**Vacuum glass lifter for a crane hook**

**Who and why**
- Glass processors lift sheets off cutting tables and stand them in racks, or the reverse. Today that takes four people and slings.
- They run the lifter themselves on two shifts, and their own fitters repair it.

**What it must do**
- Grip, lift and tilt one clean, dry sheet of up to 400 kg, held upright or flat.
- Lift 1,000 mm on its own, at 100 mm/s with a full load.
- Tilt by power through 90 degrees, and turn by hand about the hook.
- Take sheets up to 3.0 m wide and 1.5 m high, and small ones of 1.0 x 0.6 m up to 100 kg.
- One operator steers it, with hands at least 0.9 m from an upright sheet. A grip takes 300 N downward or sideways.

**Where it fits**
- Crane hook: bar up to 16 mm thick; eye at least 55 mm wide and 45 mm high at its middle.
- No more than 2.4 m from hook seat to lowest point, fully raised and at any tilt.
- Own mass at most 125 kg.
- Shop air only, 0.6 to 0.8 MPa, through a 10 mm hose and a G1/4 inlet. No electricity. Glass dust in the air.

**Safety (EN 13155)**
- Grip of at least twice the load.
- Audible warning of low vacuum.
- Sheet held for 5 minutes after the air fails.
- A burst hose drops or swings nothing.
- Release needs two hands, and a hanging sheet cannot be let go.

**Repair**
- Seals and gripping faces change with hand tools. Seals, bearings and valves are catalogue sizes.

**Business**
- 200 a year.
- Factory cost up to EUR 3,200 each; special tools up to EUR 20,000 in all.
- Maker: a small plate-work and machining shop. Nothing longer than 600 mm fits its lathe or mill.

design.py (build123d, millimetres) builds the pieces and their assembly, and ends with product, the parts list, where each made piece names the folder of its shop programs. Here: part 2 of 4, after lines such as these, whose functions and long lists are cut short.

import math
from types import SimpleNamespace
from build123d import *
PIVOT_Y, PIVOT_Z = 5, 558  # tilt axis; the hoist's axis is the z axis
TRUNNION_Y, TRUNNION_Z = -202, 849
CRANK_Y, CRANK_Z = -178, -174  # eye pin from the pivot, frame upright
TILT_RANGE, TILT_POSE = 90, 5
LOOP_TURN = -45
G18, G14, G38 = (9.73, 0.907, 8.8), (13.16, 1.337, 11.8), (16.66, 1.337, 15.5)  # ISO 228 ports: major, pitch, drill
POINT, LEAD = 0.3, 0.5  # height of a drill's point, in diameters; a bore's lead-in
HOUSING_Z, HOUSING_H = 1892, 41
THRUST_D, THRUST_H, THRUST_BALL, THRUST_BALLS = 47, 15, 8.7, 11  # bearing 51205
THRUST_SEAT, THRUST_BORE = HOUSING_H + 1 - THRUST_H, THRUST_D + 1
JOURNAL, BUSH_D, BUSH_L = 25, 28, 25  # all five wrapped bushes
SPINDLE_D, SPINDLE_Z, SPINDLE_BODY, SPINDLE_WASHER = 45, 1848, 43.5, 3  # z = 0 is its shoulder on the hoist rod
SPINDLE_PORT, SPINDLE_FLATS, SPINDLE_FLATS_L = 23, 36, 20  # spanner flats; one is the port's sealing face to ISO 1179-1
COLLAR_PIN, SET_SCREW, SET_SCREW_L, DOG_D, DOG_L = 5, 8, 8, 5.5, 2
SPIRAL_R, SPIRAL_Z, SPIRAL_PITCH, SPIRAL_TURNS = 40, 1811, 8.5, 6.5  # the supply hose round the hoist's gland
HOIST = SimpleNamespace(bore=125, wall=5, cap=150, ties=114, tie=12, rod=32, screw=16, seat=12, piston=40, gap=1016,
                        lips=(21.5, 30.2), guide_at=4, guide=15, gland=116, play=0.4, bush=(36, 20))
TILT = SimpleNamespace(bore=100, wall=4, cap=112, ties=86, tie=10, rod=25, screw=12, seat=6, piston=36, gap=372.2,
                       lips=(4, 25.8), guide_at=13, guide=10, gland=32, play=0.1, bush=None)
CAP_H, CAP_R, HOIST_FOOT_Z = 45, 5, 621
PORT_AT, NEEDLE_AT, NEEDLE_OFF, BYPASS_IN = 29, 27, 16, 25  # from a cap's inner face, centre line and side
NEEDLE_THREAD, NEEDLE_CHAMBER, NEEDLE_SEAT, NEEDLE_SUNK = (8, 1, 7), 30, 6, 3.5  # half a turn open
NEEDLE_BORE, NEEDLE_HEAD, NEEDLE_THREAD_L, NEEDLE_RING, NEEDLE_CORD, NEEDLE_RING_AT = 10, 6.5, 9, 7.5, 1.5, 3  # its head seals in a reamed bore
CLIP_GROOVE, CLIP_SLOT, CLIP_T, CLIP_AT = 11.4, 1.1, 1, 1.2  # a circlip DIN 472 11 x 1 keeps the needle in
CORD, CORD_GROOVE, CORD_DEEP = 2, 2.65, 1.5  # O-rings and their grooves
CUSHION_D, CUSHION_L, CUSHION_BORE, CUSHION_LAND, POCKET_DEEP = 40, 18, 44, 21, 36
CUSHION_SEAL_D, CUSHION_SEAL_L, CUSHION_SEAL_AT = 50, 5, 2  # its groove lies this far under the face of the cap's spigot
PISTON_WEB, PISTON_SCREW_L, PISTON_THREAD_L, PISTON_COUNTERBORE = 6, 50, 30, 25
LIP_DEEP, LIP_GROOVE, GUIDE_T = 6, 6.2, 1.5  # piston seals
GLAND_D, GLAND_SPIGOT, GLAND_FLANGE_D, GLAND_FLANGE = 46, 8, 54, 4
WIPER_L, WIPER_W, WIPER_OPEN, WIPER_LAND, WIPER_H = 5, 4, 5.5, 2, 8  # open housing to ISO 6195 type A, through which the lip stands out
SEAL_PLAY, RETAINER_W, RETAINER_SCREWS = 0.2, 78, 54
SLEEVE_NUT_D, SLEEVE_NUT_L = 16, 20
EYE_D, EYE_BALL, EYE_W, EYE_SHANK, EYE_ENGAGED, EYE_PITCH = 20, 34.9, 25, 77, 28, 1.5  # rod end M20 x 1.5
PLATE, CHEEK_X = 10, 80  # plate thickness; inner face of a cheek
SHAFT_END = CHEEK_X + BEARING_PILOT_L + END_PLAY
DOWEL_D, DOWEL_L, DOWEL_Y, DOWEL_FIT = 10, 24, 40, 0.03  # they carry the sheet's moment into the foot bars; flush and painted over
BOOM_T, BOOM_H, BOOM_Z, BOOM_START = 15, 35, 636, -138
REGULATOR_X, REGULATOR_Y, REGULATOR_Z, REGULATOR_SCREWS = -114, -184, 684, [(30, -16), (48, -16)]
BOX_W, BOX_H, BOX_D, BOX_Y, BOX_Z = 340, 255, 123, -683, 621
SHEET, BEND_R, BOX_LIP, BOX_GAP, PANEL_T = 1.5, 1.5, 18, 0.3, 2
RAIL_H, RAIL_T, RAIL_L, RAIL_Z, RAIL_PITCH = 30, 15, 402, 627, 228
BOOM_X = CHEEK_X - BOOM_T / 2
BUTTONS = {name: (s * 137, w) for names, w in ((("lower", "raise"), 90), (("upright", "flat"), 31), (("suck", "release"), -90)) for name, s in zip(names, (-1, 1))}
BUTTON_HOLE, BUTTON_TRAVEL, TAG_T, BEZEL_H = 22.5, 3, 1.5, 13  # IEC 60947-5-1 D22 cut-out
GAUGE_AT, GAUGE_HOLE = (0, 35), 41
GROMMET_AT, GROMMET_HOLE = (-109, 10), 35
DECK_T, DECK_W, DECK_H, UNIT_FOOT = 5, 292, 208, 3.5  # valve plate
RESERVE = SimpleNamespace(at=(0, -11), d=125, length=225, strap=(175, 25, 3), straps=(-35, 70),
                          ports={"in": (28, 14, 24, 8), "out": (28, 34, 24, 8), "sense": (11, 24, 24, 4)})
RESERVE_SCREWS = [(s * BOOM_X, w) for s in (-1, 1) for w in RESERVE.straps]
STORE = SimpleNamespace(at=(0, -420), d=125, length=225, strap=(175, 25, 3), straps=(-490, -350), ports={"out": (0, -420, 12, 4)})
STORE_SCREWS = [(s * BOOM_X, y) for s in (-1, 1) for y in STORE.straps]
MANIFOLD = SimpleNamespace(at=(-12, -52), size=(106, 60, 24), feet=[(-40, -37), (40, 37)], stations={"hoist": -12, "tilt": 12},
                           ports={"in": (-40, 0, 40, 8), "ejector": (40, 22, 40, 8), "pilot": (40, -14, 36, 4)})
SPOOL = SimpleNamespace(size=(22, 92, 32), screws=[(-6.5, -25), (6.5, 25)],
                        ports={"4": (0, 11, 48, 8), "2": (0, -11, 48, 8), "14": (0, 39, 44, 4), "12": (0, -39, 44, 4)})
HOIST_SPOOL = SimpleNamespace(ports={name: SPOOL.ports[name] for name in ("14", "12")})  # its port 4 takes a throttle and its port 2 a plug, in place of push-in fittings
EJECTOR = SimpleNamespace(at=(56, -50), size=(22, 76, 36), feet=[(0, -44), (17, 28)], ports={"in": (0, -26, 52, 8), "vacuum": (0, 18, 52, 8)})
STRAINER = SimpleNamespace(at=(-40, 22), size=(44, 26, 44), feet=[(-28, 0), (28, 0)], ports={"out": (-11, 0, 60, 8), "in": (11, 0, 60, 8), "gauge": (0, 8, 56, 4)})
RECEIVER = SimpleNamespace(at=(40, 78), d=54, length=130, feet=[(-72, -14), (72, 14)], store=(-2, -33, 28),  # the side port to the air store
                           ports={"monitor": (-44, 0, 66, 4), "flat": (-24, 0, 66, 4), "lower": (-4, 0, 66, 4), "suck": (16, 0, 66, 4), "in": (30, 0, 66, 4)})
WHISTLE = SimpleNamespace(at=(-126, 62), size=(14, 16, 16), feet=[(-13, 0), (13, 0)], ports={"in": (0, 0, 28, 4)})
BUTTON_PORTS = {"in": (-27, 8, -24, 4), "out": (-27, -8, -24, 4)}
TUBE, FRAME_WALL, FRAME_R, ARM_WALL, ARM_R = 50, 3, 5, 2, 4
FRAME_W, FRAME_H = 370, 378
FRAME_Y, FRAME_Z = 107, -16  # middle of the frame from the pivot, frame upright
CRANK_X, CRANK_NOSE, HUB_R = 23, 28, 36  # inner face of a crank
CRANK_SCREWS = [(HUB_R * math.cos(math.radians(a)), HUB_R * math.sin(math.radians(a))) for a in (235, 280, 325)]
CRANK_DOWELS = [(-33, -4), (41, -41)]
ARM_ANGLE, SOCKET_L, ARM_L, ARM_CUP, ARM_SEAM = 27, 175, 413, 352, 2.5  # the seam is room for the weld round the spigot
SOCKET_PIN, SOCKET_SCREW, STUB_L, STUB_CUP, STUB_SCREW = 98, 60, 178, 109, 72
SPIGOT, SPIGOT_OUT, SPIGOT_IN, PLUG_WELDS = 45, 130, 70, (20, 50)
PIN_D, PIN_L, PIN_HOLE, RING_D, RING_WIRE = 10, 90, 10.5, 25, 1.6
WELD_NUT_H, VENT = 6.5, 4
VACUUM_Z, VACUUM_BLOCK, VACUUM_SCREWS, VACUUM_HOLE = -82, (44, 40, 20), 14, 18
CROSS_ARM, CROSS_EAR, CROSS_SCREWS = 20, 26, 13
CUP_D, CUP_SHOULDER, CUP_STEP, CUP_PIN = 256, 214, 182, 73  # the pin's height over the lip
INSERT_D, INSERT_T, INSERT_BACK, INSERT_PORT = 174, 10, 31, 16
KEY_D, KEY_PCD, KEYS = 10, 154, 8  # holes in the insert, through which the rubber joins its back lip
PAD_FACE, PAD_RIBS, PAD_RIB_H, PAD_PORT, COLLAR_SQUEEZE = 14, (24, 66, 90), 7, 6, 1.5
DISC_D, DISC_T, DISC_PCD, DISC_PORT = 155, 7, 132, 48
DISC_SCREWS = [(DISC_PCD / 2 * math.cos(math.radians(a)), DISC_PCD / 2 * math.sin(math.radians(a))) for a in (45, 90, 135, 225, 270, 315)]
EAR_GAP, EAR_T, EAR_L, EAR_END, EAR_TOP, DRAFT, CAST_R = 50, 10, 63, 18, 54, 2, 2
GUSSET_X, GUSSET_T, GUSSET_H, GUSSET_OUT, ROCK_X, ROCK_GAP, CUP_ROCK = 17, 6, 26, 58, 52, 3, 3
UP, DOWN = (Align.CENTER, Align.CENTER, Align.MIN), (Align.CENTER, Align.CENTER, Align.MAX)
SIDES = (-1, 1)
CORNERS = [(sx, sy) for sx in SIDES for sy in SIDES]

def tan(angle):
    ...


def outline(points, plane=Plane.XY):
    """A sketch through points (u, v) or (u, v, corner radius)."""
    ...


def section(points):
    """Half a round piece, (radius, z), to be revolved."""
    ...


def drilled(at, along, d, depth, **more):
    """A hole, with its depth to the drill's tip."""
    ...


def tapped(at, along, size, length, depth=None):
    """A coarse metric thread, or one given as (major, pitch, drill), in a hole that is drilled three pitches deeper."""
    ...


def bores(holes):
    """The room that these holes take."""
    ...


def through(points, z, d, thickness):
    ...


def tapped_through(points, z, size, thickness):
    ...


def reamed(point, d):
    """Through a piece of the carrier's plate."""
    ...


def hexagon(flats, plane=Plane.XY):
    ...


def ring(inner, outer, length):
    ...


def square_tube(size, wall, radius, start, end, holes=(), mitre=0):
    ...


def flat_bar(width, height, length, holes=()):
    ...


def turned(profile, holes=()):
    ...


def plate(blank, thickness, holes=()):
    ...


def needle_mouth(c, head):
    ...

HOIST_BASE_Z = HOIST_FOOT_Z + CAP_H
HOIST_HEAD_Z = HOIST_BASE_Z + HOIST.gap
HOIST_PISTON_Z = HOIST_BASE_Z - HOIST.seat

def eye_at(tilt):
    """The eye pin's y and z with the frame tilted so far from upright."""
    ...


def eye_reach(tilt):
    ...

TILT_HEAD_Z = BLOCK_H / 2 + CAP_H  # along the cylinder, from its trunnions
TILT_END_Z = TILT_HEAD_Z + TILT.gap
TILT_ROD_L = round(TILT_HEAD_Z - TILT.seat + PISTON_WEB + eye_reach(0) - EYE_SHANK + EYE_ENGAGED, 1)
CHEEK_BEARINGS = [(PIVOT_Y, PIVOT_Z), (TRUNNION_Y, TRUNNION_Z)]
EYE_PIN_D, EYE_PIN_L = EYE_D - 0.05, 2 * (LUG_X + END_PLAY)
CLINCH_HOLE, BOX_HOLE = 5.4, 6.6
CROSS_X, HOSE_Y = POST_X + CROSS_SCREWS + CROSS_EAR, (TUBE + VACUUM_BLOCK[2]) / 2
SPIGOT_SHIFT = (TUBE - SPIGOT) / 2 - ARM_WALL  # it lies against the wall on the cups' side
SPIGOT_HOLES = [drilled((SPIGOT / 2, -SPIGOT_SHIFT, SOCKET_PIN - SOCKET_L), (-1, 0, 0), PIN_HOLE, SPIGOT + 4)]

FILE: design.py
def make_spigot():
    return square_tube(SPIGOT, FRAME_WALL, FRAME_R, -SPIGOT_OUT, SPIGOT_IN, SPIGOT_HOLES)


# Lugs and cranks are reamed for their dowels as a set, on setting pins through the pivot and the eyes; the shaft fits the lugs, and passes free through the cranks
DOWEL_SEATS = [reamed(place, DOWEL_D - DOWEL_FIT) for place in CRANK_DOWELS]
LUG_HOLES = [reamed((0, 0), JOURNAL), *through(CRANK_SCREWS, PLATE, 8.5, PLATE), *DOWEL_SEATS]
CRANK_HOLES = [reamed((CRANK_Y, CRANK_Z), EYE_D), *tapped_through(CRANK_SCREWS, PLATE, 8, PLATE), *DOWEL_SEATS]
HUB_TOP = [(HUB_R, -6, 4), (HUB_R, HUB_R, HUB_R - 1)]  # passes under the cross tie


def lug_blank():
    near, far, low, high = FRAME_Y - TUBE / 2, FRAME_Y + 15, FRAME_Z - TUBE / 2 - 0.4, FRAME_Z + TUBE / 2 + 0.4
    return outline([*HUB_TOP, (-48, HUB_R, 46), (-48, -56, 44), (far, -56, 4), (far, low), (near, low),
                    (near, high), (far, high), (far, 24, 4), (67, 24, 6), (63, -6, 6)])


def crank_blank():
    nose, low, high = CRANK_Y - CRANK_NOSE, CRANK_Z - CRANK_NOSE, CRANK_Z + CRANK_NOSE
    shape = outline([*HUB_TOP, (-57, HUB_R, 55), (-57, -84, 20), (-116, high, 15), (nose, high, CRANK_NOSE - 1),
                     (nose, low, CRANK_NOSE - 1), (-44, low + 6, 8), (55, -88, 15), (55, -6, 6)])
    with BuildSketch() as blank:
        add(shape)
        Circle(JOURNAL / 2 + 0.25, mode=Mode.SUBTRACT)
    return blank.sketch


def make_lug():
    return plate(lug_blank(), PLATE, LUG_HOLES)


def make_crank():
    return plate(crank_blank(), PLATE, CRANK_HOLES)


VACUUM_PORTS = [tapped((s * VACUUM_BLOCK[0] / 2, 0, VACUUM_BLOCK[2] / 2), (-s, 0, 0), G18, 8) for s in SIDES]
VACUUM_GALLERY = drilled((VACUUM_BLOCK[0] / 2, 0, VACUUM_BLOCK[2] / 2), (-1, 0, 0), 6, VACUUM_BLOCK[0] - 6)
VACUUM_HOLES = [*VACUUM_PORTS, tapped((0, 0, 0), (0, 0, 1), G18, 6.5, 16.5), VACUUM_GALLERY,
                *through([(0, s * VACUUM_SCREWS) for s in SIDES], VACUUM_BLOCK[2], 3.4, VACUUM_BLOCK[2])]


def make_vacuum_manifold():
    return flat_bar(*VACUUM_BLOCK, VACUUM_HOLES)


# ---------------------------------------------------------------- cups; z runs from the lip to the arm, x along the arm
INSERT_Z = INSERT_BACK - INSERT_T
KEY_PLACES = [(place.position.X, place.position.Y) for place in PolarLocations(KEY_PCD / 2, KEYS, 180 / KEYS)]
KEY_HOLES = through(KEY_PLACES, INSERT_T, KEY_D, INSERT_T)
INSERT_HOLES = [*tapped_through(DISC_SCREWS, INSERT_T, 6, INSERT_T), *KEY_HOLES]


def insert_blank():
    with BuildSketch() as blank:
        Circle(INSERT_D / 2)
        with Locations((0, DISC_PORT)):
            Circle(INSERT_PORT / 2, mode=Mode.SUBTRACT)
    return blank.sketch


def make_cup_insert():
    return plate(insert_blank(), INSERT_T, INSERT_HOLES)


def pad_back():
    """The pad's outside from its lip to the disc's rim, (radius, z)."""
    lip, shoulder, step, rim = CUP_D / 2, CUP_SHOULDER / 2, CUP_STEP / 2, DISC_D / 2 + 0.5
    return [(lip, 0), (lip - 0.3, 2.5), (shoulder + 1.5, 18, 3), (shoulder, 25, 2), (step + 1, 27, 1),
            (step, INSERT_BACK + 2, 2), (rim + 0.3, INSERT_BACK + 2), (rim, INSERT_BACK)]


def pad_front():
    """The pad's hollow side from its middle to the lip, with the ribs that bear on the glass."""
    ribs = [p for r in PAD_RIBS for p in ((r - 4, PAD_FACE), (r - 2, PAD_FACE - PAD_RIB_H), (r + 2, PAD_FACE - PAD_RIB_H), (r + 4, PAD_FACE))]
    return [(0, PAD_FACE), *ribs, (CUP_SHOULDER / 2 - 5, PAD_FACE, 6), (CUP_D / 2 - 3, 0)]


def pad_channels():
    """Radial gaps in the ribs, which let the vacuum spread under the whole pad."""
    gap = outline([(-5, PAD_FACE - PAD_RIB_H - 1), (5, PAD_FACE - PAD_RIB_H - 1), (3.5, PAD_FACE), (-3.5, PAD_FACE)], Plane.XZ)
    with BuildPart() as channels:
        extrude(gap, max(PAD_RIBS) + 6, both=True)
        add(channels.part, rotation=(0, 0, 90))
    return channels.part


def make_cup_pad():
    with BuildPart() as pad:
        revolve(section([*pad_front(), *pad_back(), (INSERT_D / 2, INSERT_BACK), (INSERT_D / 2, INSERT_Z), (0, INSERT_Z)]), Axis.Z)
        add(pad_channels(), mode=Mode.SUBTRACT)
        with Locations([(x, y, INSERT_Z) for x, y in KEY_PLACES]):
            Cylinder(KEY_D / 2, INSERT_T, align=UP)
        with Locations((0, DISC_PORT, INSERT_Z)):  # the collar that seals the port against the disc
            Cylinder(INSERT_PORT / 2, INSERT_T + COLLAR_SQUEEZE, align=UP)
            Cylinder(PAD_PORT / 2, 2 * INSERT_BACK, mode=Mode.SUBTRACT)
    return pad.part


DISC_PIN = CUP_PIN - INSERT_BACK
EAR_OUT = EAR_GAP / 2 + EAR_T - (DISC_PIN - DISC_T - PIN_D) * tan(DRAFT)  # where the pin's head bears
DISC_HOLES = [*through(DISC_SCREWS, DISC_T, 6.6, DISC_T), tapped((0, DISC_PORT, DISC_T), (0, 0, -1), G18, DISC_T + 2),
              drilled((0, EAR_GAP / 2 + EAR_T, DISC_PIN), (0, -1, 0), PIN_HOLE, round(EAR_GAP + 2 * EAR_T + 4))]


def drafted(middle, thickness, height, plane):
    """A rib's cross-section, of this thickness where it leaves the disc."""
    side = [(thickness / 2 - (z - DISC_T) * tan(DRAFT), z) for z in (DISC_T - 1, height)]
    return outline([(middle + u, z) for u, z in side] + [(middle - u, z) for u, z in side[::-1]], plane)


def inside_corners(part):
    """The edges at which two faces of a part meet in a sharp hollow."""
    corners = []
    for edge in part.edges():
        normals = [face.normal_at(edge @ 0.5) for face in part.faces() if edge in face.edges()]
        if len(normals) == 2 and normals[0].dot(normals[1]) < 0.95 and part.is_inside(edge @ 0.5 + (normals[0] - normals[1]) * 0.05):
            corners.append(edge)
    return corners


def disc_casting():
    end = [(EAR_L, DISC_T - 1), (EAR_L - 1, EAR_END, 4)]
    ear_side = outline([*end, (0, EAR_TOP + 4, 22), *[(-x, *rest) for x, *rest in end[::-1]]], Plane.XZ)
    ear_section = drafted((EAR_GAP + EAR_T) / 2, EAR_T, EAR_TOP + 4, Plane.YZ)
    with BuildPart() as ear:
        extrude(ear_side, DISC_D / 2, both=True)
        extrude(ear_section, DISC_D / 2, both=True, mode=Mode.INTERSECT)
    root = (EAR_GAP + EAR_T) / 2
    gusset_side = outline([(root, DISC_T - 1), (GUSSET_OUT + 0.8, DISC_T - 1), (root, GUSSET_H + DISC_T)], Plane.YZ)
    gusset_section = drafted(0, GUSSET_T, GUSSET_H + DISC_T, Plane.XZ)
    with BuildPart() as gusset:
        extrude(gusset_side, GUSSET_T, both=True)
        extrude(gusset_section, DISC_D / 2, both=True, mode=Mode.INTERSECT)
    stops = [drafted(s * ROCK_X, GUSSET_T, DISC_PIN - TUBE / 2 - ROCK_GAP, Plane.XZ) for s in SIDES]
    with BuildPart() as disc:
        revolve(section([(0, 0), (DISC_D / 2, 0), (DISC_D / 2 - DISC_T * tan(DRAFT), DISC_T, 1.5), (0, DISC_T)]), Axis.Z)
        for turn in (0, 180):
            add(ear.part, rotation=(0, 0, turn))
            with Locations([(s * GUSSET_X, 0, 0) for s in SIDES]):
                add(gusset.part, rotation=(0, 0, turn))
        for stop in stops:  # ribs under the arm end the cup's rocking
            extrude(stop, root, both=True)
        fillet(inside_corners(disc.part), CAST_R)
    return disc.part


def make_cup_disc():
    with BuildPart() as disc:
        add(disc_casting())
        add(bores(DISC_HOLES), mode=Mode.SUBTRACT)
    return disc.part


# ---------------------------------------------------------------- bought parts
CAP_HEADS = {3: (5.5, 2.5), 4: (7, 3), 5: (8.5, 4), 6: (10, 5), 8: (13, 6), 10: (16, 8), 12: (18, 10), 16: (24, 14)}  # ISO 4762: head, key
BUTTON_HEADS = {3: (5.7, 1.65, 2), 4: (7.6, 2.2, 2.5), 8: (14, 4.4, 5)}  # ISO 7380: head, height, key


def cap_screw(d, length):
    head, key = CAP_HEADS[d]
    with BuildPart() as screw:
        revolve(section([(0, -length), (d / 2 - 0.5, -length), (d / 2, 0.5 - length), (d / 2, 0), (head / 2, 0), (head / 2, 0.9 * d), (0.45 * head, d), (0, d)]), Axis.Z)
        extrude(hexagon(key, Plane.XY.offset(d)), -0.55 * d, mode=Mode.SUBTRACT)
    return screw.part


def button_screw(d, length):
    head, height, key = BUTTON_HEADS[d]
    with BuildPart() as screw:
        revolve(section([(0, -length), (d / 2 - 0.5, -length), (d / 2, 0.5 - length), (d / 2, 0), (head / 2, 0), (head / 2, 0.15 * height),
                         (0.36 * head, 0.85 * height, height), (0.22 * head, height), (0, height)]), Axis.Z)
        extrude(hexagon(key, Plane.XY.offset(height)), -0.6 * height, mode=Mode.SUBTRACT)
    return screw.part


def nut(d, flats, height):
    corner, edge = flats * 0.58, flats * 0.05
    with BuildPart() as piece:
        extrude(hexagon(flats), height)
        revolve(section([(d / 2, 0), (flats / 2 - 0.1, 0), (corner, edge), (corner, height - edge), (flats / 2 - 0.1, height), (d / 2, height)]),
                Axis.Z, mode=Mode.INTERSECT)
    return piece.part


def socket_ended(profile, key, deep):
    """A round piece with a hexagon socket in its top, which lies on z = 0."""
    with BuildPart() as piece:
        revolve(section(profile), Axis.Z)
        extrude(hexagon(key), -deep, mode=Mode.SUBTRACT)
    return piece.part


def make_set_screw():
    r, dog, shoulder = SET_SCREW / 2, DOG_D / 2, DOG_L - SET_SCREW_L
    return socket_ended([(0, -SET_SCREW_L), (dog, -SET_SCREW_L), (dog, shoulder), (r, shoulder), (r, 0), (0, 0)], 4, 3)


def make_cushion_needle():
    head, root, screw, end = NEEDLE_BORE / 2 - 0.05, NEEDLE_RING / 2, NEEDLE_THREAD[0] / 2, -NEEDLE_HEAD - NEEDLE_THREAD_L
    low, high = (s * 0.7 * NEEDLE_CORD - NEEDLE_RING_AT for s in SIDES)
    return socket_ended([(0, -28.4), (2.3, -28.4), (3.3, -22.4), (2.5, -22), (2.5, end), (screw, end), (screw, -NEEDLE_HEAD), (head, -NEEDLE_HEAD),
                         (head, low), (root, low), (root, high), (head, high), (head, 0), (0, 0)], 2.5, 3)


def make_needle_circlip():
    outer, width, lug, hole, gap = CLIP_GROOVE / 2, 1.5, 3.3, 1.2, 2.9
    reach, across = outer - lug + hole, gap / 2 + hole
    turn = math.asin(across / reach)
    with BuildPart() as clip:
        with BuildSketch() as flat:
            Circle(outer + width)
            with Locations((0, -0.2 * width)):
                Circle(outer - 0.8 * width, mode=Mode.SUBTRACT)
            with Locations(Rot(0, 0, math.degrees(turn)) * Pos(-gap / 4, -outer)):
                Rectangle(2 * hole + gap / 2, 2 * lug)
            mirror(about=Plane.YZ)
            Circle(outer, mode=Mode.INTERSECT)
            Rectangle(gap, 2 * outer, align=(Align.CENTER, Align.MAX), mode=Mode.SUBTRACT)
            fillet(flat.vertices(), 0.2 * width)
            with Locations([(s * across, -reach * math.cos(turn)) for s in SIDES]):
                Circle(hole / 2, mode=Mode.SUBTRACT)
        extrude(amount=CLIP_T)
    return clip.part


def make_collar_pin():
    with BuildPart() as pin:
        add(ring(COLLAR_PIN - 2, COLLAR_PIN, SPINDLE_D))
        Box(COLLAR_PIN, 0.6, SPINDLE_D, align=(Align.MIN, Align.CENTER, Align.MIN), mode=Mode.SUBTRACT)
    return pin.part


def make_cushion_seal():
    """It traps the air before the piston as the boss enters, and lets air by when the stroke starts."""
    return u_cup(CUSHION_D, CUSHION_SEAL_D, CUSHION_SEAL_L - SEAL_PLAY)


def make_sleeve_nut():
    r, bore = SLEEVE_NUT_D / 2, TILT.tie / 2
    return socket_ended([(bore, -SLEEVE_NUT_L), (r, -SLEEVE_NUT_L), (r, -0.5), (r - 0.5, 0), (0, 0), (0, -6.5), (bore, -6.5)], 8, 5.5)


def make_clinch_nut():
    return turned([(2, -0.9), (CLINCH_HOLE / 2, -0.9), (CLINCH_HOLE / 2, 0), (3.95, 0), (3.95, 2), (2, 2)])


def o_ring(bore, cord=CORD):
    with BuildPart() as seal:
        Torus((bore + cord) / 2, cord / 2)
    return seal.part


def u_cup(inner, outer, height):
    """A lip seal with its heel on z = 0, open to +z; both lips are drawn 0.2 into what they press on."""
    a, b = inner / 2, outer / 2
    w = b - a
    return turned([(a + 0.2, 0), (b - 0.2, 0), (b - 0.2, 0.4 * height), (b + 0.2, 0.85 * height), (b - 0.1 * w, height), (b - 0.3 * w, height), (a + w / 2, height / 2),
                   (a + 0.3 * w, height), (a + 0.1 * w, height), (a - 0.2, 0.85 * height), (a + 0.2, 0.4 * height)])


def wiper(c):
    """Its heel lies on z = 0, drawn 0.5 into its groove; its lip stands out of the gland, and is drawn 0.2 into the rod."""
    a, b, heel, neck = c.rod / 2, c.rod / 2 + WIPER_W, WIPER_L - SEAL_PLAY, (c.rod + WIPER_OPEN) / 2 - 0.3
    return turned([(a + 0.5, 0), (b + 0.5, 0), (b + 0.5, heel), (neck, heel), (neck, heel + 1), (a + 0.6, WIPER_H), (a - 0.2, WIPER_H), (a + 0.5, heel)])


def guide_ring(c):
    with BuildPart() as band:
        add(ring(c.bore - 2 * GUIDE_T, c.bore - 0.1, c.guide - SEAL_PLAY))
        Box(c.bore, 2, c.guide, align=(Align.MIN, Align.CENTER, Align.MIN), mode=Mode.SUBTRACT)
    return band.part


THRUST_PITCH_R = (JOURNAL + THRUST_D) / 4


def thrust_washer(bore, outside):
    with BuildPart() as washer:
        add(ring(bore, outside, (THRUST_H - 0.55 * THRUST_BALL) / 2))
        with Locations((0, 0, THRUST_H / 2 + 0.02 * THRUST_BALL - 0.02)):
            Torus(THRUST_PITCH_R, 0.52 * THRUST_BALL, mode=Mode.SUBTRACT)
    return washer.part


def make_thrust_balls():
    with BuildPart() as balls:
        Cylinder(THRUST_PITCH_R + 0.58 * THRUST_BALL, 0.35 * THRUST_BALL)
        Hole(THRUST_PITCH_R - 0.58 * THRUST_BALL)
        with PolarLocations(THRUST_PITCH_R, THRUST_BALLS):
            Sphere(THRUST_BALL / 2)
    return balls.part


def make_rod_end():
    with BuildPart() as body:
        Cylinder(23, 18, rotation=(0, 90, 0))
        fillet(body.edges().filter_by(GeomType.CIRCLE), 2.7)
        revolve(section([(0, 14), (8, 14), (13.75, 28), (13.75, EYE_SHANK), (0, EYE_SHANK)]), Axis.Z)
        extrude(hexagon(30, Plane.XY.offset(EYE_SHANK)), -10)
        with Locations((0, 0, EYE_SHANK)):
            Cylinder(EYE_D / 2, 33, align=DOWN, mode=Mode.SUBTRACT)
        Sphere(EYE_BALL / 2 + 0.03, mode=Mode.SUBTRACT)
    return body.part


def make_rod_end_ball():
    with BuildPart() as ball:
        Sphere(EYE_BALL / 2)
        Box(EYE_BALL, EYE_BALL, EYE_W, mode=Mode.INTERSECT)
        Hole(EYE_D / 2)
    return ball.part


PIN_EYE = PIN_L - 4.5


def make_clevis_pin():
    with BuildPart() as pin:
        revolve(section([(0, -PIN_L), (PIN_D / 2 - 1, -PIN_L), (PIN_D / 2, 2 - PIN_L), (PIN_D / 2, 0), (9, 0), (9, 3), (8, 4), (0, 4)]), Axis.Z)
        with Locations((0, 0, -PIN_EYE)):
            Cylinder(1.6, 2 * PIN_D, rotation=(90, 0, 0), mode=Mode.SUBTRACT)
    return pin.part


def make_tube_plug():
    with BuildPart() as plug:
        with BuildSketch():
            RectangleRounded(TUBE, TUBE, ARM_R)
        extrude(amount=4)
        fillet(plug.faces().sort_by(Axis.Z)[-1].edges(), 1.6)
        with BuildSketch():
            RectangleRounded(TUBE - 2 * ARM_WALL, TUBE - 2 * ARM_WALL, ARM_R - ARM_WALL)
            Rectangle(TUBE - 4 * ARM_WALL, TUBE - 4 * ARM_WALL, mode=Mode.SUBTRACT)
        extrude(amount=-15)
    return plug.part


def grommet(hole, wall):
    bore, rim = hole / 2 - 3.5, hole / 2 + 2
    return turned([(bore, -wall - 2.2), (rim, -wall - 2.2, 0.8), (rim, -wall), (hole / 2, -wall), (hole / 2, 0), (rim, 0), (rim, 2.2, 0.8), (bore, 2.2)])


HOSE_D, COIL_D, PILOT_D, GRIP = 8, 6, 4, 12  # tubes, and how deep a push-in port takes them
INLET_D, BUNDLE_R = 10, 8.4  # the shop hose; the circle on which six hoses lie round a pilot hose
TIE_SPAN = (HOIST.tie + HOSE_D) / 2 + 0.3


def make_cable_tie():
    with BuildPart() as tie:
        for grow, mode in ((1.3, Mode.ADD), (0, Mode.SUBTRACT)):
            with BuildSketch():
                with Locations((TIE_SPAN / 2 - 0.9, 0)):
                    SlotCenterToCenter(TIE_SPAN - 1.8, HOIST.tie + 2 * grow)
            extrude(amount=4.8, mode=mode)
        with Locations((TIE_SPAN + HOSE_D / 2 + 3.5, 0, 0)):
            Box(5, 8, 4.8, align=UP)
    return tie.part


def bundle_tie(middle):
    """It straps the hose bundle, whose middle lies there, to the left boom bar, which lies on its z axis."""
    bundle = middle[0] + BOOM_X, middle[2] - BOOM_Z
    with BuildSketch() as held:
        Rectangle(BOOM_T, BOOM_H)
        with Locations(bundle):
            RegularPolygon(BUNDLE_R + HOSE_D / 2, 12, major_radius=False)
        make_hull()
    with BuildPart() as tie:
        with BuildSketch():
            offset(held.sketch, 1.3)
            add(held.sketch, mode=Mode.SUBTRACT)
        extrude(amount=4.8)
        with Locations((0, -BOOM_H / 2 - 3.5, 0)):
            Box(8, 5, 4.8, align=UP)
    return tie.part


def make_bundle_tie():
    return bundle_tie(BUNDLE_BESIDE)


def make_boom_tie():
    return bundle_tie(BUNDLE_ABOVE)


def push_in(mouth, way, tube, length):
    """The sleeve of a push-in port, and the bore that takes the tube."""
    r = tube / 2
    place = Plane(mouth, z_dir=way)
    sleeve = turned([(0, -length), (r + 2.6, -length), (r + 2.6, -2.5), (r + 1, -2.5), (r + 1, -1.4), (r + 2, -1.4), (r + 2, 0), (0, 0)])
    return place * sleeve, place * turned([(0, -length), (r - 1, -length), (r - 1, -GRIP), (r + 0.1, -GRIP), (r + 0.1, 0), (0, 0)])


def with_ports(body, ports):
    sleeves, passages = zip(*(push_in(*port) for port in ports))
    with BuildPart() as unit:
        add([body, *sleeves])
        add(list(passages), mode=Mode.SUBTRACT)
    return unit.part


def stud(port, flats, bore):
    with BuildPart() as piece:
        extrude(hexagon(flats), 5)
        Cylinder(port[0] / 2, round(port[0] * 0.55), align=DOWN)
        Hole(bore / 2)
    return piece.part


FITTING_H = 20


def straight_fitting(port, flats, tube):
    return with_ports(stud(port, flats, tube - 2), [((0, 0, FITTING_H), (0, 0, 1), tube, FITTING_H - 5)])


def elbow_mouth(tube):
    return 14 + tube, 0, 9 + tube


def banjo(port, d, top, key, tube):
    """An elbow that swivels on a hollow screw, which a key tightens along its axis."""
    reach, _, height = elbow_mouth(tube)
    r, screw, thread_l = d / 2, port[0] / 2, round(port[0] * 0.55)
    body = Pos(0, 0, top) * socket_ended([(0, -top - thread_l), (screw, -top - thread_l), (screw, -top), (r, -top), (r, -3), (r - 1, -3), (r - 1, 0, 1), (0, 0)], key, 4)
    with BuildPart() as fitting:
        add(with_ports(body, [(elbow_mouth(tube), (1, 0, 0), tube, reach)]))
        Cylinder(tube / 2 - 1.1, 2 * (height + 1), mode=Mode.SUBTRACT)
    return fitting.part


def make_spindle_elbow():
    """It seals on the spindle's sunken flat, where only a key reaches. Its hexagon socket is"""
    return banjo(G14, d=18, top=28, key=6, tube=HOSE_D)


def make_cup_elbow():
    return banjo(G18, d=14, top=24, key=5, tube=COIL_D)


THROTTLE_MOUTH = (27, 0, 17)
CROSS_PILOTS = {"pilot": (22, 11.5, 17), "tap": (22, -11.5, 17)}  # a tilt holding valve opens on its pilot; the tap gives its hose's pressure to the other one


def throttle_stem(port, flats):
    with BuildPart() as stem:
        revolve(section([(0, -8), (port[0] / 2, -8), (port[0] / 2, 0), (6, 0), (6, 28), (8, 28), (8, 31), (2.5, 31), (2.5, 39), (5.5, 39), (5.5, 45, 1), (0, 45)]), Axis.Z)
        extrude(hexagon(flats), 5)
        extrude(hexagon(12, Plane.XY.offset(31)), 4)
        Cylinder(4, 44, mode=Mode.SUBTRACT)
        with Locations((0, 0, THROTTLE_MOUTH[2])):
            Cylinder(3, 14, rotation=(0, 90, 0), mode=Mode.SUBTRACT)
    return stem.part


def make_throttle_body():
    with BuildPart() as body:
        add(with_ports(turned([(6, 5), (10, 5, 1), (10, 28, 1), (6, 28)]), [(THROTTLE_MOUTH, (1, 0, 0), HOSE_D, THROTTLE_MOUTH[0] - 4)]))
        Hole(6)
    return body.part


BREATHER_SLOTS, BREATHER_SLOT_W, BREATHER_SLOT_L = 8, 2, 14


def make_breather_body():
    """Air passes its slots both ways."""
    low, high = (THROTTLE_MOUTH[2] + s * BREATHER_SLOT_L / 2 for s in SIDES)
    with BuildPart() as body:
        revolve(section([(6, 5), (10, 5, 1), (10, 28, 1), (6, 28), (6, high), (8.5, high), (8.5, low), (6, low)]), Axis.Z)
        with BuildSketch(Plane.XY.offset(low)):
            with PolarLocations(10, BREATHER_SLOTS):
                Rectangle(6, BREATHER_SLOT_W)
        extrude(amount=BREATHER_SLOT_L, mode=Mode.SUBTRACT)
    return body.part


def make_tilt_holding_body():
    with BuildPart() as banjo:
        add(turned([(0, 5), (10, 5, 1), (10, 28, 1), (0, 28)]))
        with Locations((8, 0, THROTTLE_MOUTH[2])):
            Box(16, 34, 16)
    with BuildPart() as body:
        add(with_ports(banjo.part, [(THROTTLE_MOUTH, (1, 0, 0), HOSE_D, THROTTLE_MOUTH[0] - 4), *[(mouth, (1, 0, 0), PILOT_D, 16) for mouth in CROSS_PILOTS.values()]]))
        Hole(6)
    return body.part


HOLDING_MOUTH, HOLDING_PILOT = (0, -32, 16), (14, -26, 16)
HOLDING_TAP = (26, -26, 16)  # it gives the rod side's pressure to the release lock


def make_holding_valve():
    with BuildPart() as body:
        with Locations((19, 0, HOLDING_MOUTH[2])):
            Box(62, 22, 22)
        fillet(body.edges().filter_by(Axis.X), 3)
        add(stud(G38, 19, 8))
        with Locations(Plane((-12, 0, HOLDING_MOUTH[2]), z_dir=(-1, 0, 0)).location):  # knob that lets the load down by hand
            Cylinder(4, 20, align=UP)
        Cylinder(4, 20, align=UP, mode=Mode.SUBTRACT)
    return with_ports(body.part, [(HOLDING_MOUTH, (0, -1, 0), HOSE_D, 30), *[(mouth, (0, -1, 0), PILOT_D, 18) for mouth in (HOLDING_PILOT, HOLDING_TAP)]])


CROSS_EAR_T, CROSS_WAYS = 4, [(1, 0, 0), (-1, 0, 0), (0, 0, 1), (0, 0, -1)]

def make_cross_fitting():
    with BuildPart() as hub:
        Box(13, 13, 13)
        with BuildSketch(Plane.XZ.offset(HOSE_Y - TUBE / 2)):
            SlotCenterPoint((-CROSS_EAR / 2, -CROSS_EAR / 2), (-CROSS_EAR, -CROSS_EAR), 11)
            with Locations((-CROSS_EAR, -CROSS_EAR)):
                Circle(1.7, mode=Mode.SUBTRACT)
        extrude(amount=-CROSS_EAR_T)
    return with_ports(hub.part, [(Vector(way) * CROSS_ARM, way, COIL_D, CROSS_ARM) for way in CROSS_WAYS])


# The filter-regulator stands upright about its ports' axis, which runs along y
REGULATOR_OUT = -REGULATOR_X - CHEEK_X - PLATE
REGULATOR_PORTS = {"in": (0, 30, 24), "out": (0, -36, 22)}


def make_regulator():
    with BuildPart() as body:
        Box(36, 36, 34)
        fillet(body.edges().filter_by(Axis.Z), 6)
        revolve(section([(0, 17), (17, 17), (17, 27, 3), (13, 27), (13, 42, 2), (0, 42)]), Axis.Z)  # bonnet and knob
        revolve(section([(0, -17), (17, -17), (17, -28, 2), (12, -30), (11, -62, 5), (4, -62), (4, -76), (0, -76)]), Axis.Z)  # bowl and drain
        with Locations((REGULATOR_OUT - 1.25, 22, -14)):  # bracket
            Box(2.5, 68, 20)
        with Locations((REGULATOR_OUT - 4, 0, -10)):
            Box(8, 22, 10)
        with Locations([(0, y / 2, 0) for _, y, _ in REGULATOR_PORTS.values()]):
            Box(14, 46, 14)
        with Locations([Plane((REGULATOR_OUT, y, z), z_dir=(1, 0, 0)).location for y, z in REGULATOR_SCREWS]):
            Hole(2.75, 3)
        with Locations(Plane((-18, 0, -8), z_dir=(-1, 0, 0)).location):
            Hole(G18[0] / 2, 7)
    return with_ports(body.part, [(mouth, (0, 0, 1), HOSE_D, mouth[2]) for mouth in REGULATOR_PORTS.values()])


ARBOR_D = 2


def gauge_dial(d):
    with BuildPart() as dial:
        Cylinder(d / 2, 0.8, align=UP)
        Cylinder(ARBOR_D / 2, 2.3, align=UP)
        with Locations((0, 0, 0.8)):
            with PolarLocations(0.4 * d, 11, -45, 270, endpoint=True):
                Box(0.13 * d, 0.7, 0.6, mode=Mode.SUBTRACT)
    return dial.part


def make_gauge_needle():
    with BuildPart() as needle:
        Cylinder(3, 1.5, align=UP)
        extrude(outline([(-4, -1), (12, -0.3), (12, 0.3), (-4, 1)], Plane.XY.offset(0.8)), 0.5, dir=(0, 0, 1))
        Hole(ARBOR_D / 2)
    return needle.part


def make_pressure_gauge():
    return turned([(0, -6), (G18[0] / 2, -6), (G18[0] / 2, 0), (7, 0), (7, 6), (18, 6, 2), (18, 23, 1), (15.5, 23), (15.5, 19), (0, 19)])


GAUGE_MOUTH = (0, 17, -30)


def make_vacuum_gauge():
    case = turned([(0, -37), (6, -37), (6, -23), (20, -23, 2), (20, 0), (23.5, 0), (22.5, 5, 2), (18, 5), (18, 1), (0, 1)])
    return with_ports(case, [(GAUGE_MOUTH, (0, 1, 0), PILOT_D, GAUGE_MOUTH[1])])


def make_button_bezel():
    return turned([(0, -14), (11, -14), (11, 0), (14.5, 0), (14, BEZEL_H, 1.5), (11.1, BEZEL_H), (11.1, 2), (0, 2)])


def make_mushroom_head():
    return turned([(0, 0), (11, 0), (11, 12), (15, 12, 1), (15, 18, 3), (0, 20)])


def make_flush_head():
    return turned([(0, 0), (11, 0), (11, 12, 1), (0, 12)])


def make_button_tag():
    with BuildSketch() as blank:
        add(outline([(-14.5, -15, 14), (14.5, -15, 14), (14.5, 26, 2), (-14.5, 26, 2)]))
        Circle(11.1, mode=Mode.SUBTRACT)
    return plate(blank.sketch, TAG_T)


def make_button_valve():
    with BuildPart() as body:
        Box(29, 34, 42, align=DOWN)
        fillet(body.edges().filter_by(Axis.Z), 3)
        Hole(11, 12)
    return with_ports(body.part, [(port[:3], (-1, 0, 0), port[3], 16) for port in BUTTON_PORTS.values()])


def valve_unit(unit, body):
    """A unit for the valve plate: its body, its feet, and push-in ports that face the panel."""
    with BuildPart() as piece:
        add(body)
        for x, y in getattr(unit, "feet", ()):
            with BuildSketch():
                SlotCenterPoint((x * 0.75, y * 0.75), (x, y), 11)
                with Locations((x, y)):
                    Circle(2.25, mode=Mode.SUBTRACT)
            extrude(amount=UNIT_FOOT)
    return with_ports(piece.part, [(port[:3], (0, 0, 1), port[3], 18) for port in unit.ports.values()])


SPOOL_SCREWS = [(u + x, y) for u in MANIFOLD.stations.values() for x, y in SPOOL.screws]
MANIFOLD_THREADS = [tapped((x, y, MANIFOLD.size[2]), (0, 0, -1), 4, 10) for x, y in SPOOL_SCREWS]


def make_valve_manifold():
    with BuildPart() as body:
        add(flat_bar(*MANIFOLD.size, MANIFOLD_THREADS))
        with Locations([(MANIFOLD.ports["in"][0], s * 20, MANIFOLD.size[2]) for s in SIDES]):  # exhaust silencers
            Cone(6.5, 5, 20, align=UP)
    return valve_unit(MANIFOLD, body.part)


SPOOL_HOLES = through(SPOOL.screws, SPOOL.size[2], 4.3, SPOOL.size[2])
HOIST_PORTS = {name: tapped((*SPOOL.ports[name][:2], SPOOL.size[2]), (0, 0, -1), G14, 11) for name in ("4", "2")}  # ISO 1179-1
BLANK_D, BLANK_H, BLANK_L, BLANK_KEY = 17, 3, 8, 6


def make_cylinder_valve():
    return valve_unit(HOIST_SPOOL, flat_bar(*SPOOL.size, [*SPOOL_HOLES, *HOIST_PORTS.values()]))


def make_tilt_valve():
    return valve_unit(SPOOL, flat_bar(*SPOOL.size, SPOOL_HOLES))


def make_blanking_plug():
    """Its top lies on z = 0."""
    head, screw, end = BLANK_D / 2, G14[0] / 2, -BLANK_H - BLANK_L
    return socket_ended([(0, end), (screw - LEAD, end), (screw, end + LEAD), (screw, -BLANK_H), (head, -BLANK_H), (head, 0), (0, 0)], BLANK_KEY, 5)


def make_ejector():
    with BuildPart() as body:
        Box(*EJECTOR.size, align=UP)
        with Locations(Plane((0, EJECTOR.size[1] / 2, 20), z_dir=(0, 1, 0)).location):  # silencer
            Cylinder(9, 32, align=UP)
    return valve_unit(EJECTOR, body.part)


def vessel(unit, seat, screws):
    """A tank with two welded straps, which bear on z = seat."""
    strap = seat - unit.strap[2]
    with BuildPart() as body:
        with Locations((*unit.at, strap - unit.d / 2)):
            Cylinder(unit.d / 2, unit.length, rotation=(90, 0, 0))
        fillet(body.edges().filter_by(GeomType.CIRCLE), 16)
        with Locations([(0, w, strap) for w in unit.straps]):
            Box(*unit.strap, align=UP)
            Box(50, unit.strap[1], 8, align=DOWN)
        add(bores(through(screws, seat, BOX_HOLE, unit.strap[2])), mode=Mode.SUBTRACT)
    return with_ports(body.part, [(port[:3], (0, 0, 1), port[3], 56) for port in unit.ports.values()])


def make_reserve():
    """Drawn about the box's back; its straps hold it on the uprights."""
    return vessel(RESERVE, -RAIL_T, RESERVE_SCREWS)


def make_air_store():
    """Drawn about the boom bars' undersides, from which its straps hang it."""
    return vessel(STORE, 0, STORE_SCREWS)


def make_air_receiver():
    with BuildPart() as body:
        with Locations((0, 0, RECEIVER.d / 2 + 1)):
            Cylinder(RECEIVER.d / 2, RECEIVER.length, rotation=(0, 90, 0))
        fillet(body.edges().filter_by(GeomType.CIRCLE), 12)
        Box(RECEIVER.length - 16, 24, 8, align=UP)
    return with_ports(valve_unit(RECEIVER, body.part), [(RECEIVER.store, (0, -1, 0), PILOT_D, 18)])


def make_whistle():
    with BuildPart() as body:
        Box(*WHISTLE.size, align=UP)
        with Locations(Plane((0, WHISTLE.size[1] / 2, 9), z_dir=(0, 1, 0)).location):
            Cylinder(5, 30, align=UP)
        with Locations((0, WHISTLE.size[1], 14)):  # its mouth
            Box(10, 4, 6, mode=Mode.SUBTRACT)
    return valve_unit(WHISTLE, body.part)


def make_vacuum_filter():
    with BuildPart() as body:
        Box(*STRAINER.size, align=UP)
        fillet(body.edges().filter_by(Axis.Z), 8)
    return valve_unit(STRAINER, body.part)


def block_unit(unit):
    return valve_unit(unit, flat_bar(*unit.size))


# ---------------------------------------------------------------- places
def facing(origin, z_dir, x_dir=None):
    return Plane(Vector(origin), x_dir=x_dir, z_dir=z_dir).location


def point(place, *p):
    return (place * Pos(*p)).position


def way(place, *d):
    return point(place, *(d or (0, 0, 1))) - place.position


def outward(side, x, y, z):
    return facing((side * x, y, z), (side, 0, 0), (0, 1, 0))


def along(origin, direction):
    """A frame tube's place, with its +y toward the cups."""
    return FRAME * facing(origin, direction, Vector(0, 1, 0).cross(Vector(direction)))


FLIP = Rot(0, 180, 0)
HANGER = Pos(0, 0, HOUSING_Z) * Rot(0, 0, LOOP_TURN)
THRUST = Pos(0, 0, HOUSING_Z + THRUST_SEAT)
SPINDLE = Pos(0, 0, SPINDLE_Z)
SPINDLE_ELBOW = SPINDLE * facing((-SPINDLE_FLATS / 2, 0, SPINDLE_PORT), (-1, 0, 0), (0, 0, -1))
HOIST_END = Pos(0, 0, HOIST_BASE_Z) * Rot(0, 0, -90) * FLIP
HOIST_HEAD = Pos(0, 0, HOIST_HEAD_Z) * Rot(0, 0, -90)
HOIST_PISTON = Pos(0, 0, HOIST_PISTON_Z)

EYE_Y, EYE_Z = eye_at(TILT_POSE)
RAM = Pos(0, TRUNNION_Y, TRUNNION_Z) * Rot(math.degrees(math.atan2(EYE_Y - TRUNNION_Y, TRUNNION_Z - EYE_Z)), 0, 0)
TILT_HEAD, TILT_END = RAM * Pos(0, 0, TILT_HEAD_Z) * FLIP, RAM * Pos(0, 0, TILT_END_Z)
ROD_END = RAM * Pos(0, 0, -eye_reach(TILT_POSE))
TILT_ROD = ROD_END * Pos(0, 0, EYE_SHANK - EYE_ENGAGED + TILT_ROD_L) * FLIP
TILT_PISTON = TILT_ROD * Pos(0, 0, PISTON_WEB - TILT.piston)
CYLINDERS = [(HOIST, HOIST_HEAD, HOIST_END, HOIST_PISTON), (TILT, TILT_HEAD, TILT_END, TILT_PISTON)]
CAPS = [(c, place, place is head) for c, head, end, _ in CYLINDERS for place in (head, end)]
GLANDS = [head * Pos(0, 0, CAP_H - GLAND_SPIGOT - GLAND_FLANGE) for _, head, _, _ in CYLINDERS]
NEEDLES = [place * facing(needle_mouth(c, head), (0, -1, 0), (1, 0, 0)) * Pos(0, 0, -NEEDLE_SUNK) for c, place, head in CAPS]
THROTTLE_WAYS = [(0, 0, -1), (0, 0, -1), (-0.9, 0, -0.4), (0.5, 0, -0.85)]
THROTTLES = [place * facing((0, -c.cap / 2, PORT_AT), (0, -1, 0), mouth) for (c, place, _), mouth in zip(CAPS, THROTTLE_WAYS)]
TIE_X = -HOIST.ties / 2 - TIE_SPAN
CABLE_TIES = [Pos(-HOIST.ties / 2, s * HOIST.ties / 2, z) * Rot(0, 0, 180) for s, z in ((-1, 1376), (-1, 964), (-1, 917), (1, 784))]

BEARINGS = [outward(s, CHEEK_X, y, z) for s in SIDES for y, z in CHEEK_BEARINGS]
SHAFT_ENDS = [place * Pos(0, 0, SHAFT_END - CHEEK_X) for place in BEARINGS] + [outward(s, EYE_PIN_L / 2, EYE_Y, EYE_Z) for s in SIDES]
REGULATOR = Pos(REGULATOR_X, REGULATOR_Y, REGULATOR_Z)
PRESSURE_GAUGE = REGULATOR * facing((-18, 0, -8), (-1, 0, 0), (0, -1, 0))

BOX = facing((0, BOX_Y, BOX_Z), (0, -1, 0), (1, 0, 0))
DECK, PANEL = BOX * Pos(0, 0, SHEET + DECK_T), BOX * Pos(0, 0, BOX_D + PANEL_T)
BOOM_UNDER = Pos(0, 0, BOOM_Z - BOOM_H / 2)
SPOOLS = {name: DECK * Pos(MANIFOLD.at[0] + u, MANIFOLD.at[1], MANIFOLD.size[2]) for name, u in MANIFOLD.stations.items()}
RAISE_THROTTLE_TURN = 145  # its mouth faces the grommet
RAISE_THROTTLE = SPOOLS["hoist"] * Pos(*HOIST_PORTS["4"]["at"]) * Rot(0, 0, RAISE_THROTTLE_TURN)
BEZELS = [PANEL * Pos(u, w, TAG_T) for u, w in BUTTONS.values()]
BUTTON_VALVES = {name: BOX * Pos(u, w, BOX_D) * Rot(0, 0, 180 * (u < 0)) for name, (u, w) in BUTTONS.items()}
GAUGE = PANEL * Pos(*GAUGE_AT)

CRANK = Pos(0, PIVOT_Y, PIVOT_Z) * Rot(-TILT_POSE, 0, 0)
FRAME = CRANK * Pos(0, FRAME_Y, FRAME_Z)
ARM_COS, ARM_SIN = math.cos(math.radians(ARM_ANGLE)), math.sin(math.radians(ARM_ANGLE))
ROOTS = [(Vector(sx * FRAME_W / 2, 0, sz * (FRAME_H - TUBE / ARM_COS) / 2), Vector(sx * ARM_COS, 0, sz * ARM_SIN), Vector(-sx * ARM_SIN, 0, sz * ARM_COS))
         for sx, sz in CORNERS]
SOCKETS = [FRAME * facing(root, run, out) for root, run, out in ROOTS]
ARMS = [along(root + run * SOCKET_L, run) for root, run, _ in ROOTS]
STUBS = [along((s * FRAME_W / 2, 0, 0), (s, 0, 0)) for s in SIDES]
CUP_SEATS = [(root + run * (SOCKET_L + ARM_CUP), -out) for root, run, out in ROOTS] + [(Vector(s * (FRAME_W / 2 + STUB_CUP), 0, 0), Vector(0, 0, -1)) for s in SIDES]
CUPS = [FRAME * facing(seat + Vector(0, CUP_PIN, 0), (0, -1, 0), port.cross(Vector(0, -1, 0))) for seat, port in CUP_SEATS]
CUP_ELBOWS = [cup * Pos(0, DISC_PORT, INSERT_BACK + DISC_T) * Rot(0, 0, 90) for cup in CUPS]
ARM_PINS = [FRAME * facing(root + run * SOCKET_PIN + out * sz * TUBE / 2, out * sz, (0, 1, 0)) for (root, run, out), (_, sz) in zip(ROOTS, CORNERS)]
UPPER_EARS = [1 if way(cup, 0, 1, 0).Z > 0 else -1 for cup in CUPS]
PINS = ARM_PINS + [cup * facing((0, s * EAR_OUT, CUP_PIN), (0, s, 0), (0, 0, -1)) for cup, s in zip(CUPS, UPPER_EARS)]
RINGS = [pin * Pos(0, 0, -PIN_EYE) * Pos(0, 0, 0.5 - (RING_D - RING_WIRE) / 2) * Rot(0, 90, 0) for pin in PINS]
WELD_NUTS = [FRAME * facing(p - Vector(0, TUBE / 2, 0), (0, -1, 0))
             for p in [root + run * SOCKET_SCREW for root, run, _ in ROOTS] + [Vector(s * (FRAME_W / 2 + STUB_SCREW), 0, 0) for s in SIDES]]
CLAMP_L = 12  # four screws squeeze the arms' spigots; the two on the stubs are for extensions, which are not fitted
CLAMPS = [place * Pos(0, 0, CLAMP_L - ARM_WALL - 2 * SPIGOT_SHIFT if k < len(ARMS) else WELD_NUT_H) for k, place in enumerate(WELD_NUTS)]
VACUUM = FRAME * facing((0, TUBE / 2, VACUUM_Z), (0, 1, 0), (1, 0, 0))
VACUUM_OUTLETS = [VACUUM * facing((s * VACUUM_BLOCK[0] / 2, 0, VACUUM_BLOCK[2] / 2), (s, 0, 0)) for s in SIDES]
CROSSES = [FRAME * Pos(s * CROSS_X, HOSE_Y, VACUUM_Z) for s in SIDES]


# ---------------------------------------------------------------- hoses
def bent(corners, radius):
    """Points and directions of a hose that rounds each corner with this radius, or with the largest that fits."""
    p = [Vector(c) for c in corners]
    runs = [(b - a).normalized() for a, b in zip(p, p[1:])]
    turns = [0, *[math.acos(min(u.dot(v), 1)) for u, v in zip(runs, runs[1:])], 0]
    need = [math.tan(t / 2) for t in turns]
    room = [(b - a).length / max(m + n, 1e-9) for a, b, m, n in zip(p, p[1:], need, need[1:])]
    spots = [(p[0], runs[0])]
    for k in (k for k, turn in enumerate(turns) if turn > 0.001):
        r, u, v = min(radius, room[k - 1], room[k]), runs[k - 1], runs[k]
        arc = [(p[k] - u * r * need[k], u), (p[k] + (v - u).normalized() * r * (1 / math.cos(turns[k] / 2) - 1), (u + v).normalized()), (p[k] + v * r * need[k], v)]
        spots += [s for s in (arc if turns[k] > 0.8 else arc[::2]) if (s[0] - spots[-1][0]).length > 0.5]
    return spots + [(p[-1], runs[-1])] * ((p[-1] - spots[-1][0]).length > 0.5)


def helix(place, radius, pitch, turns, start=0, taper=0):
    """A coil up the z axis of place, which opens from the axis and closes to it over taper turns."""
    def spot(t):
        grown = min(t, turns - t, taper) / taper if taper else 1
        r, a = radius * grown ** 2 * (3 - 2 * grown), math.radians(start) + 2 * math.pi * t
        return point(place, r * math.cos(a), r * math.sin(a), pitch * t)
    return [(spot(k / 4), (spot(min(k / 4 + 0.001, turns)) - spot(max(k / 4 - 0.001, 0))).normalized()) for k in range(round(4 * turns) + 1)]


def hose(d, finish, *spans):
    """Spans are (body, points and directions); a point that repeats the last stands once."""
    spots = [(body, p, v) for body, span in spans for p, v in span]
    spots = spots[:1] + [b for a, b in zip(spots, spots[1:]) if (b[1] - a[1]).length > 0.5]
    return {"d": d, "finish": finish, "through": [[body, [round(c, 2) for c in p], [round(c, 3) for c in v]] for body, p, v in spots]}


def lead(place, mouth, direction, length):
    """Two corners: the tube's end in a push-in port, and a point before the mouth."""
    start, out = point(place, *mouth[:3]), way(place, *direction)
    return [start - out * (GRIP - 1), start + out * length]


def riser(place, port, level):
    """From a port that faces the panel up to a level over the back of the box."""
    return lead(place, port, (0, 0, 1), level - (BOX_Y - point(place, *port[:3]).Y))


def on_deck(unit, name, level):
    return riser(DECK * Pos(*unit.at), unit.ports[name], level)


def by_way_of(unit, name, level, u, w):
    """From a port on the valve plate up to a level, and along that to a corner."""
    return [*on_deck(unit, name, level), point(BOX, u, w, level)]


def on_spool(valve, name, level):
    return riser(SPOOLS[valve], SPOOL.ports[name], level)


def on_reserve(name, level):
    return riser(BOX, RESERVE.ports[name], level)


def on_button(button, name):
    return lead(BUTTON_VALVES[button], BUTTON_PORTS[name], (-1, 0, 0), 17)


def on_throttle(k, length):
    return lead(THROTTLES[k], THROTTLE_MOUTH, (1, 0, 0), length)


BUNDLE_BESIDE, BUNDLE_ABOVE = (-103, -470, 644), (-62, -268, 673)
BUNDLE = [(GROMMET_AT[0], BOX_Y + 75, BOX_Z + GROMMET_AT[1]), BUNDLE_BESIDE, (-87, -345, 673), BUNDLE_ABOVE]
MAIN_BEND, PILOT_BEND, COIL_R = 27, 14, 21
BLACK, CLEAR, GREEN = "black plastic", "#dfe6e2 plastic", "#86b08c plastic"


def bundled(k, source, *onward):
    """Corners of hose k of the six, or of the one in their middle: from its port in the box, through the grommet, along the left boom bar and onward."""
    shift = Vector() if k is None else Vector(math.cos(k * math.pi / 3), 0, math.sin(k * math.pi / 3)) * BUNDLE_R
    spine = [Vector(p) + shift for p in BUNDLE]
    end, top = source
    return [end, end + (top - end).normalized() * GRIP, top, Vector(spine[0].X, top.Y, spine[0].Z), *spine, spine[-1] + Vector(0, 45, 0), *onward]


def supply_hose():
    spiral = helix(Pos(0, 0, SPIRAL_Z) * FLIP, SPIRAL_R, SPIRAL_PITCH, SPIRAL_TURNS, 90)
    start = lead(SPINDLE_ELBOW, elbow_mouth(HOSE_D), (1, 0, 0), 0)
    end, heading = spiral[-1]
    down = [end, end + heading * 105, (-102, -50, 1650), (TIE_X, -HOIST.ties / 2, 1506), (TIE_X, -HOIST.ties / 2, 866),
            *lead(REGULATOR, REGULATOR_PORTS["in"], (0, 0, 1), 70)[::-1]]
    return hose(HOSE_D, CLEAR, ("spindle", bent(start, MAIN_BEND) + spiral[:14]), ("mast", spiral[14:] + bent(down, 80)))


def tilt_hose(k, port, throttle, dy, bow):
    arch = [(-58, -96 + dy, 684), (-12, -96 + dy, 690), (-5, -96 + dy, 782), (58, -96 + dy, 782), (56, -165 + dy, 693),
            (112, -165 + dy, 693), (112, -200 + dy, 776), (112, -220 + dy, 826)]
    leave = bent(on_throttle(throttle, 1)[::-1], MAIN_BEND)
    return hose(HOSE_D, BLACK, ("mast", bent(bundled(k, on_spool("tilt", port, 115), *arch), 40) + bow), ("tilt cylinder", leave))


def cross_pilot(lower, upper, x, y):
    """From the tilt head's holding valve up the barrel, at x and y beside a tie rod, to the end cap's."""
    ends = [lead(THROTTLES[k], CROSS_PILOTS[name], (1, 0, 0), 14) for k, name in ((2, lower), (3, upper))]
    run = [point(RAM, x, y, z) for z in (TILT_HEAD_Z + 45, TILT_END_Z - 55)]
    return hose(PILOT_D, CLEAR, ("tilt cylinder", bent([*ends[0], *run, *ends[1][::-1]], PILOT_BEND)))


def vacuum_hose():
    down = bundled(0, on_deck(STRAINER, "out", 97), (-53, -105, 688), (0, -90, 688), (0, -100, 631))
    inlet = [point(CRANK, 0, -10, FRAME_Z + VACUUM_Z), lead(VACUUM * FLIP, (0, 0, FITTING_H), (0, 0, 1), 0)[0]]
    return hose(HOSE_D, BLACK, ("mast", bent(down, MAIN_BEND)), ("frame", bent(inlet, MAIN_BEND)))


def store_hose():
    """From the air receiver's side through the window, over the right boom bar and down to the air store."""
    corners = [*lead(DECK * Pos(*RECEIVER.at), RECEIVER.store, (0, -1, 0), 23), point(BOX, 38, 22, -15), (68, -638, 663), (68, -585, 663),
               *lead(BOOM_UNDER, STORE.ports["out"], (0, 0, 1), 32)[::-1]]
    return hose(PILOT_D, CLEAR, ("mast", bent(corners, PILOT_BEND)))
